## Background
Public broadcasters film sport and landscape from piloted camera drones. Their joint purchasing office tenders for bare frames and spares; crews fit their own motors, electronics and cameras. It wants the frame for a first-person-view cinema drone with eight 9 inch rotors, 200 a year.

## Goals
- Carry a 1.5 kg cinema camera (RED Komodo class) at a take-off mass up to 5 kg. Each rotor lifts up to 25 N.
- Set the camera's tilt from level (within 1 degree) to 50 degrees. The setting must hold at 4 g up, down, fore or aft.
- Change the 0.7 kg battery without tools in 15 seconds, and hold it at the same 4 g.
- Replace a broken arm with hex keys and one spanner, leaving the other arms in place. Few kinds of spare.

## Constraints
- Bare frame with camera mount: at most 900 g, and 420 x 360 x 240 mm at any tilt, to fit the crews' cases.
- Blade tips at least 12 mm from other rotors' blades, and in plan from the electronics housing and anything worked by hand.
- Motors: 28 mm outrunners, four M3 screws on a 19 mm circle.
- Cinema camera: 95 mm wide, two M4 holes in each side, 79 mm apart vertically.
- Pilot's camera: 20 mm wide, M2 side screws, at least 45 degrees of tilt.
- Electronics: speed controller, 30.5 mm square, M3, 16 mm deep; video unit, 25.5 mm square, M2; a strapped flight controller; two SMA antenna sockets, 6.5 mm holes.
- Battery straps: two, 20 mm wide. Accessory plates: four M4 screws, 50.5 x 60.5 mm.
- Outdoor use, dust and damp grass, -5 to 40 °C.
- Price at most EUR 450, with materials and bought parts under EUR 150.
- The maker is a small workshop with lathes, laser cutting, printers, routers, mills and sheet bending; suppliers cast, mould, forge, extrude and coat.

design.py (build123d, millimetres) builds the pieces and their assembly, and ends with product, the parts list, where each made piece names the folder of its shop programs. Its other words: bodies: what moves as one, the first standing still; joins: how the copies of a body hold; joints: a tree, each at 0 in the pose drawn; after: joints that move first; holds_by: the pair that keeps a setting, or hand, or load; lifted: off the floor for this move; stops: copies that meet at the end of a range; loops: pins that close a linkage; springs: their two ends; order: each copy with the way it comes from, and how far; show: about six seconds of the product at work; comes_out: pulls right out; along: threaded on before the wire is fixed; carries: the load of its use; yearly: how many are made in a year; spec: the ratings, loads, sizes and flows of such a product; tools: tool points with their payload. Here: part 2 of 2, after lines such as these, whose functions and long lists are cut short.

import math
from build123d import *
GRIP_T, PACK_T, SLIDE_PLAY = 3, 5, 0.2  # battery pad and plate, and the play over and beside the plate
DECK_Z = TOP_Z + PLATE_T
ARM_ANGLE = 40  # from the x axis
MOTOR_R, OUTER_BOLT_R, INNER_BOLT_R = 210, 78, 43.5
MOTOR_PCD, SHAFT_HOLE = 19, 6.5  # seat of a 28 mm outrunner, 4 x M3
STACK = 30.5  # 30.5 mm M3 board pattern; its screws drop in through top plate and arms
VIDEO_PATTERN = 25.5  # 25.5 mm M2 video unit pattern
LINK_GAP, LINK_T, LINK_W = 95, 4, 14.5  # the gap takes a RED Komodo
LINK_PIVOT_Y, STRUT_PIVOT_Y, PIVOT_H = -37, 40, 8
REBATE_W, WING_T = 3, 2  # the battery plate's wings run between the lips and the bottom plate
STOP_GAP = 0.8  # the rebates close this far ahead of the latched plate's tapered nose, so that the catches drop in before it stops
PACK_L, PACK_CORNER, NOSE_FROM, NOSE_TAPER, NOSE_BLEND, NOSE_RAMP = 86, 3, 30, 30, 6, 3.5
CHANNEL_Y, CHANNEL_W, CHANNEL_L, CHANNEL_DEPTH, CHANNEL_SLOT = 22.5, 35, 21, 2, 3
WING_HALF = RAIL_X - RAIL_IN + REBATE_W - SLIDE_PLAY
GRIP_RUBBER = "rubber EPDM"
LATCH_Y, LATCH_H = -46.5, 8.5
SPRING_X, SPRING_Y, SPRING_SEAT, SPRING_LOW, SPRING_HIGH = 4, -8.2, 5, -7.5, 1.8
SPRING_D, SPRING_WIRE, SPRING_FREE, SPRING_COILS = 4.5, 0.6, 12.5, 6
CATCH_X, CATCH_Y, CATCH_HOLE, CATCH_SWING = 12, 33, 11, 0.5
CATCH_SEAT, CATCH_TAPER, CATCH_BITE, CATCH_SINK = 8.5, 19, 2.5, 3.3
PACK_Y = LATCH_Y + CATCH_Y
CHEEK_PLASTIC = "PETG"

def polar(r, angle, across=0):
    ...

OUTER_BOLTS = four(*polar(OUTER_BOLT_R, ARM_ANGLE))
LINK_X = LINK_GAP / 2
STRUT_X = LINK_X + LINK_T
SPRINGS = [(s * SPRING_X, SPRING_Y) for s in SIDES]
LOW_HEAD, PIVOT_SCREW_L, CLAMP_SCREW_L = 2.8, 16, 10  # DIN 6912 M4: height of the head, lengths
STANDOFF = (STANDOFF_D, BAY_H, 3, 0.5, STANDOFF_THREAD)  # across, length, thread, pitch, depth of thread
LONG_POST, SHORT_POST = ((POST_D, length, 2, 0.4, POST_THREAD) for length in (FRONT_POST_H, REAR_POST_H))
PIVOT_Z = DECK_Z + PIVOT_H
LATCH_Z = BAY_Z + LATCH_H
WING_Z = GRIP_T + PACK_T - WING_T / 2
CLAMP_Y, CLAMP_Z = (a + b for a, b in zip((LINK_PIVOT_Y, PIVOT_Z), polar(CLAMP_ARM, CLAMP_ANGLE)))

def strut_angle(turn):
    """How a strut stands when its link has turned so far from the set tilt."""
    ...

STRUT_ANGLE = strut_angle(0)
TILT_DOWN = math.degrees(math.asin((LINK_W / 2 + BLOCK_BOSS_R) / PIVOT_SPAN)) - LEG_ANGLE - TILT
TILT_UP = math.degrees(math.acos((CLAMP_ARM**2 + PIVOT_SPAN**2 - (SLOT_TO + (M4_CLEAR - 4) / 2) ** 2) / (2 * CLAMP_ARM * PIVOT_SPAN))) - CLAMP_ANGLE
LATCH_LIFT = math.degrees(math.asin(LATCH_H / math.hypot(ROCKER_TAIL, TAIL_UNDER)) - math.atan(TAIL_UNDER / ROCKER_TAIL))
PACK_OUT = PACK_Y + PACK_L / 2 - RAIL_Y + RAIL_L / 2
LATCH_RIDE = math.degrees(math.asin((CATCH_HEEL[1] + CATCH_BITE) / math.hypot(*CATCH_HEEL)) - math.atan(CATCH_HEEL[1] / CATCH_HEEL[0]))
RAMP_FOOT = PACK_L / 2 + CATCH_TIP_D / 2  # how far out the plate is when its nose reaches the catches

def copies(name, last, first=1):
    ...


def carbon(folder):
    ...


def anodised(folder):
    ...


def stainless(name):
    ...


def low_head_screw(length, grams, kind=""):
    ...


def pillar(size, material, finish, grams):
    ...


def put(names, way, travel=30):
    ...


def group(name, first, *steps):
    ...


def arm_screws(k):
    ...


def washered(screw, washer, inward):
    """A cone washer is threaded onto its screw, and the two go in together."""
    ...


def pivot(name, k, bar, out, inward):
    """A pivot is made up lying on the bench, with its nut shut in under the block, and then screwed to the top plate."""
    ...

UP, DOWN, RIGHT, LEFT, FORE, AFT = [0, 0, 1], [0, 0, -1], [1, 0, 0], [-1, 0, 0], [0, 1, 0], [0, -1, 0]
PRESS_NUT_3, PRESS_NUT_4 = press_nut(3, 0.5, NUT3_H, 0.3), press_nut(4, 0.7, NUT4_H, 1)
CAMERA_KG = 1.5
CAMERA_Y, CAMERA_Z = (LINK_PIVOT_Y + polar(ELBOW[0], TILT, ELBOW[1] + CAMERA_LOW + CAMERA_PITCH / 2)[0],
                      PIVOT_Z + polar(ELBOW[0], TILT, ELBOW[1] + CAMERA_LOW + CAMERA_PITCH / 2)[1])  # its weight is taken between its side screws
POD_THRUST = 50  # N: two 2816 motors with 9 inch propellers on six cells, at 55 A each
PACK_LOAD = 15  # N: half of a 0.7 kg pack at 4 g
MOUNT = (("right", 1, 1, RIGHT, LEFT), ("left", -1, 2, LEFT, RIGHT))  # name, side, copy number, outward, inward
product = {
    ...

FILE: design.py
    "pieces": {
        "Bottom plate": carbon("bottom_plate"),
        "Main plate": carbon("main_plate"),
        "Top plate": carbon("top_plate"),
        "Arm": carbon("arm"),
        "Upper motor plate": carbon("upper_motor_plate"),
        "Lower motor plate": carbon("lower_motor_plate"),
        "Front shelf": carbon("front_shelf"),
        "Rear shelf": carbon("rear_shelf"),
        "Right link": carbon("right_link"),
        "Left link": carbon("left_link"),
        "Strut": carbon("strut"),
        "Right rail": carbon("right_rail"),
        "Left rail": carbon("left_rail"),
        "Battery plate": carbon("battery_plate"),
        "Battery pad": {"folder": "battery_pad", "material": GRIP_RUBBER, "finish": "black rubber"},
        "Pivot block": anodised("pivot_block"),
        "Cone washer": anodised("cone_washer"),
        "Saddle": anodised("saddle"),
        "Rocker": anodised("rocker"),
        "Catch": anodised("catch"),
        "Bush": {"folder": "bush", "material": "brass C360", "finish": "brass"},
        "Right cheek": {"folder": "right_cheek", "material": CHEEK_PLASTIC, "finish": "#22242b plastic"},
        "Left cheek": {"folder": "left_cheek", "material": CHEEK_PLASTIC, "finish": "#22242b plastic"},
        "Standoff": pillar(STANDOFF, "stainless steel 303", "stainless steel", 4.3),
        "Long post": pillar(LONG_POST, "aluminium 6061-T6", "black anodised", 0.55),
        "Short post": pillar(SHORT_POST, "aluminium 6061-T6", "black anodised", 0.4),
        "Latch spring": {**stainless(f"compression spring, wire {SPRING_WIRE}, outer {SPRING_D}, free length {SPRING_FREE}, {SPRING_COILS} active coils, closed ends, 3.2 N/mm"),
                         "material": "stainless spring steel 301", "grams": 0.2},
        "Pod screw": stainless("ISO4762 M3x20"),
        "Outer arm screw": stainless("ISO4762 M4x25"),
        "Inner arm screw": stainless("ISO4762 M4x20"),
        "Roof screw": stainless("ISO4762 M3x10"),
        "Block screw": stainless("ISO4762 M3x8"),
        "Pivot screw": low_head_screw(PIVOT_SCREW_L, 2),
        "Clamp screw": low_head_screw(CLAMP_SCREW_L, 1.5, ", with nylon locking patch"),
        "Rocker screw": stainless("ISO4762 M2.5x12"),
        "Catch screw": stainless("ISO4762 M3x10"),
        "Belly screw": stainless("ISO10642 M3x8"),
        "Rail screw": stainless("ISO10642 M3x10"),
        "Post screw": stainless("ISO10642 M2x8"),
        "Shelf screw": stainless("ISO10642 M2x6"),
        "Arm lock nut": stainless("ISO10511 M4"),
        "Pivot lock nut": stainless("ISO10511 M4"),
        "Catch nut": stainless("ISO10511 M3"),
        "Pod press nut": PRESS_NUT_3,
        "Block press nut": PRESS_NUT_3,
        "Rail press nut": PRESS_NUT_3,
        "Arm press nut": PRESS_NUT_4,
        "Accessory press nut": PRESS_NUT_4,
        "Link press nut": PRESS_NUT_4,
    },
    "bodies": {
        "frame": ["Main plate-1"],
        **{f"{name} link": [f"{name.title()} link-1", *copies("Link press nut", 2 * k, 2 * k - 1), f"Clamp screw-{k}", f"Cone washer-{k + 4}"] for name, _, k, _, _ in MOUNT},
        **{f"{name} strut": [f"Strut-{k}"] for name, _, k, _, _ in MOUNT},
        "rocker": ["Rocker-1", *copies("Catch", 2), *copies("Catch screw", 2), *copies("Catch nut", 2)],
        "battery plate": ["Battery plate-1", "Battery pad-1"],
    },
    "joins": [  # besides these, each screw with no lock nut or locking patch goes in with medium-strength thread locker
        ["Battery pad-1", "Battery plate-1", "glue"],
        *[[nut, f"Lower motor plate-{k // 4 + 1}", "press"] for k, nut in enumerate(copies("Pod press nut", 16))],
        *[[nut, "Main plate-1", "press"] for nut in copies("Arm press nut", 5)],
        *[[nut, "Top plate-1", "press"] for nut in copies("Accessory press nut", 4) + copies("Block press nut", 8)],
        *[[nut, "Bottom plate-1", "press"] for nut in copies("Rail press nut", 6)],
        *[[nut, f"{name.title()} link-1", "press"] for name, _, k, _, _ in MOUNT for nut in copies("Link press nut", 2 * k, 2 * k - 1)],
    ],
    "joints": [
        # The camera tilts from 0 to 56 degrees in all: to 24 with the clamp screws in the upper nuts, and from 13 with them moved to
        # the lower ones. A loop has one pin, so the range here is that of the upper nuts
        # The six screws of the mount are slackened to set it, and the camera then makes both sides move as one
        *[{"name": f"{name} tilt", "type": "hinge", "on": "frame", "moves": f"{name} link", "at": [s * (LINK_X + LINK_T / 2), LINK_PIVOT_Y, PIVOT_Z], "axis": RIGHT,
           "range": [TILT_DOWN, TILT_UP], "holds_by": [f"Cone washer-{k + 4}", f"Strut-{k}"]} for name, s, k, _, _ in MOUNT],
        *[{"name": f"{name} strut", "type": "hinge", "on": "frame", "moves": f"{name} strut", "at": [s * (STRUT_X + LINK_T / 2), STRUT_PIVOT_Y, PIVOT_Z], "axis": RIGHT,
           "range": [strut_angle(TILT_DOWN) - STRUT_ANGLE, strut_angle(TILT_UP) - STRUT_ANGLE], "holds_by": [f"Cone washer-{k + 2}", f"Strut-{k}"]} for name, s, k, _, _ in MOUNT],
        # With the battery plate out, the rocker sinks a further 0.7 degrees onto the bottom plate
        {"name": "battery latch", "type": "hinge", "on": "frame", "moves": "rocker", "at": [0, LATCH_Y, LATCH_Z], "axis": RIGHT, "range": [0, LATCH_LIFT]},
        # The aircraft stands on its pack, and is picked up to change it
        {"name": "battery slide", "type": "slide", "on": "frame", "moves": "battery plate", "at": [0, PACK_Y, WING_Z], "axis": AFT, "range": [-STOP_GAP, PACK_OUT],
         "after": {"battery latch": LATCH_LIFT}, "comes_out": True, "lifted": True, "holds_by": ["Catch-1", "Battery plate-1"]},
    ],
    "loops": [{"between": [f"{name} strut", f"{name} link"], "type": "slot", "at": [s * (STRUT_X + LINK_T / 2), CLAMP_Y, CLAMP_Z], "axis": RIGHT,
               "along": [0, *polar(1, STRUT_ANGLE)]} for name, s, _, _, _ in MOUNT],
    "stops": [
        *[{"joint": f"{name} tilt", "at": TILT_DOWN, "between": [f"{name.title()} link-1", f"Pivot block-{k + 2}"]} for name, _, k, _, _ in MOUNT],
        *[{"joint": f"{name} tilt", "at": TILT_UP, "between": [f"Clamp screw-{k}", f"Strut-{k}"]} for name, _, k, _, _ in MOUNT],
        {"joint": "battery latch", "at": 0, "between": ["Catch-1", "Battery plate-1"]},
        {"joint": "battery latch", "at": LATCH_LIFT, "between": ["Rocker-1", "Bottom plate-1"]},
        {"joint": "battery slide", "at": -STOP_GAP, "between": ["Battery plate-1", "Right rail-1"]},
    ],
    "springs": [{"copy": f"Latch spring-{k}", "from": ["frame", [x, LATCH_Y + y, LATCH_Z + SPRING_LOW]], "to": ["rocker", [x, LATCH_Y + y, LATCH_Z + SPRING_HIGH]]}
                for k, (x, y) in enumerate(SPRINGS, 1)],
    "order": [  # no more than two pieces are ever loose at once: each gets its screw before the next is picked up
        {"put": ["Bottom plate-1"]},
        put(copies("Rail press nut", 6), UP),
        *[step for name, _, k, _, _ in MOUNT for step in (put(f"{name.title()} rail-1", DOWN), put(copies("Rail screw", 3 * k, 3 * k - 2), DOWN))],
        put("Saddle-1", UP),
        put(copies("Belly screw", 10, 9), DOWN),
        *[step for k in range(1, 9) for step in (put(f"Standoff-{k}", UP), put(f"Belly screw-{k}", DOWN))],
        group("battery plate", "Battery plate-1", put("Battery pad-1", DOWN)),
        put("@battery plate", AFT, PACK_L),
        put(copies("Latch spring", 2), UP),
        group("rocker", "Rocker-1", put(copies("Catch nut", 2), UP), *[put(f"{piece}-{k}", DOWN) for k in (1, 2) for piece in ("Catch", "Catch screw")]),
        put("@rocker", UP, 40),
        *[put(f"{piece}-{k}", out, 40) for _, _, k, out, _ in MOUNT for piece in ("Bush", "Rocker screw")],
        put(["Right cheek-1", "Left cheek-1"], UP, 45),
        group("top plate", "Top plate-1", put(copies("Accessory press nut", 4) + copies("Block press nut", 8), DOWN)),
        *[group(f"arm {k}", f"Lower motor plate-{k}",
                put(copies("Pod press nut", 4 * k, 4 * k - 3), DOWN),
                put(f"Arm-{k}", UP),
                put(f"Upper motor plate-{k}", UP),
                put(copies("Pod screw", 4 * k, 4 * k - 3), UP)) for k in range(1, 5)],
        # The first arm's screws pin the plates together; the other arms slide in between them until their roots butt,
        # and all nine screws are then tightened crosswise
        group("deck", "Main plate-1",
              put(copies("Arm press nut", 5), DOWN),
              put("@arm 1", UP),
              put("@top plate", UP),
              *arm_screws(1),
              *[step for k, (x, y) in enumerate(OUTER_BOLTS[1:], 2) for step in (put(f"@arm {k}", [x / OUTER_BOLT_R, y / OUTER_BOLT_R, 0], 90), *arm_screws(k))],
              put("Inner arm screw-5", UP, 40),
              *[step for k, post in enumerate(copies("Long post", 4) + copies("Short post", 4), 1) for step in (put(post, DOWN), put(f"Post screw-{k}", UP))],
              put("Front shelf-1", DOWN),
              put(copies("Shelf screw", 4), DOWN),
              put("Rear shelf-1", DOWN),
              put(copies("Shelf screw", 8, 5), DOWN)),
        put("@deck", UP, 60),
        put(copies("Roof screw", 8), UP),
        *[step for name, _, k, out, inward in MOUNT for step in (
            *pivot(f"{name} strut pivot", k + 2, f"Strut-{k}", out, inward),
            group(f"{name} link", f"{name.title()} link-1", put(copies("Link press nut", 2 * k, 2 * k - 1), inward)),
            *pivot(f"{name} link pivot", k, f"@{name} link", out, inward),
            washered(f"Clamp screw-{k}", k + 4, inward),
            put(f"@Clamp screw-{k}", out))],
    ],
    "show": [
        {"move": {"right tilt": TILT_DOWN, "left tilt": TILT_DOWN}, "seconds": 1.2},
        {"move": {"right tilt": TILT_UP, "left tilt": TILT_UP}, "seconds": 1.4},
        {"move": {"right tilt": 0, "left tilt": 0}, "seconds": 0.5},
        {"move": {"battery latch": LATCH_LIFT}, "seconds": 0.4},
        {"move": {"battery slide": 0.75 * PACK_OUT}, "seconds": 1},
        {"move": {"battery latch": 0}, "seconds": 0.3},
        {"move": {"battery slide": RAMP_FOOT}, "seconds": 0.4},
        {"move": {"battery slide": RAMP_FOOT - NOSE_RAMP, "battery latch": LATCH_RIDE}, "seconds": 0.3},
        {"move": {"battery slide": 0}, "seconds": 0.7},
        {"move": {"battery latch": 0}, "seconds": 0.2},
    ],
    "tools": [{"on": "Right link-1", "at": [0, CAMERA_Y, CAMERA_Z], "payload_kg": CAMERA_KG}],  # the camera hangs on both links
    "carries": [{"on": ["Right link-1", "Left link-1"], "newtons": round(9.81 * CAMERA_KG)}],
    "spec": {
        "grams": 809,
        "mates": [["Upper motor plate-1", f"PCD {MOTOR_PCD}"], ["Lower motor plate-1", f"PCD {MOTOR_PCD}"], ["Main plate-1", f"holes {STACK}"], ["Front shelf-1", f"holes {VIDEO_PATTERN}"]],
        "loads": [{"on": "Upper motor plate-1", "newtons": POD_THRUST, "way": UP, "at": [*polar(MOTOR_R, ARM_ANGLE), DECK_Z]},
                  {"on": "Battery plate-1", "newtons": 2 * PACK_LOAD, "way": DOWN, "at": [0, PACK_Y + CHANNEL_Y, GRIP_T + PACK_T - CHANNEL_DEPTH]},
                  {"on": "Right rail-1", "newtons": PACK_LOAD, "way": DOWN},
                  {"on": "Left rail-1", "newtons": PACK_LOAD, "way": FORE, "at": [REBATE_W / 2 - WING_HALF, PACK_Y + NOSE_FROM + REBATE_W, WING_Z]},
                  {"on": "Catch-1", "newtons": PACK_LOAD, "way": AFT, "at": [CATCH_X, PACK_Y + CATCH_SEAT / 2, GRIP_T + PACK_T]}],
    },
}
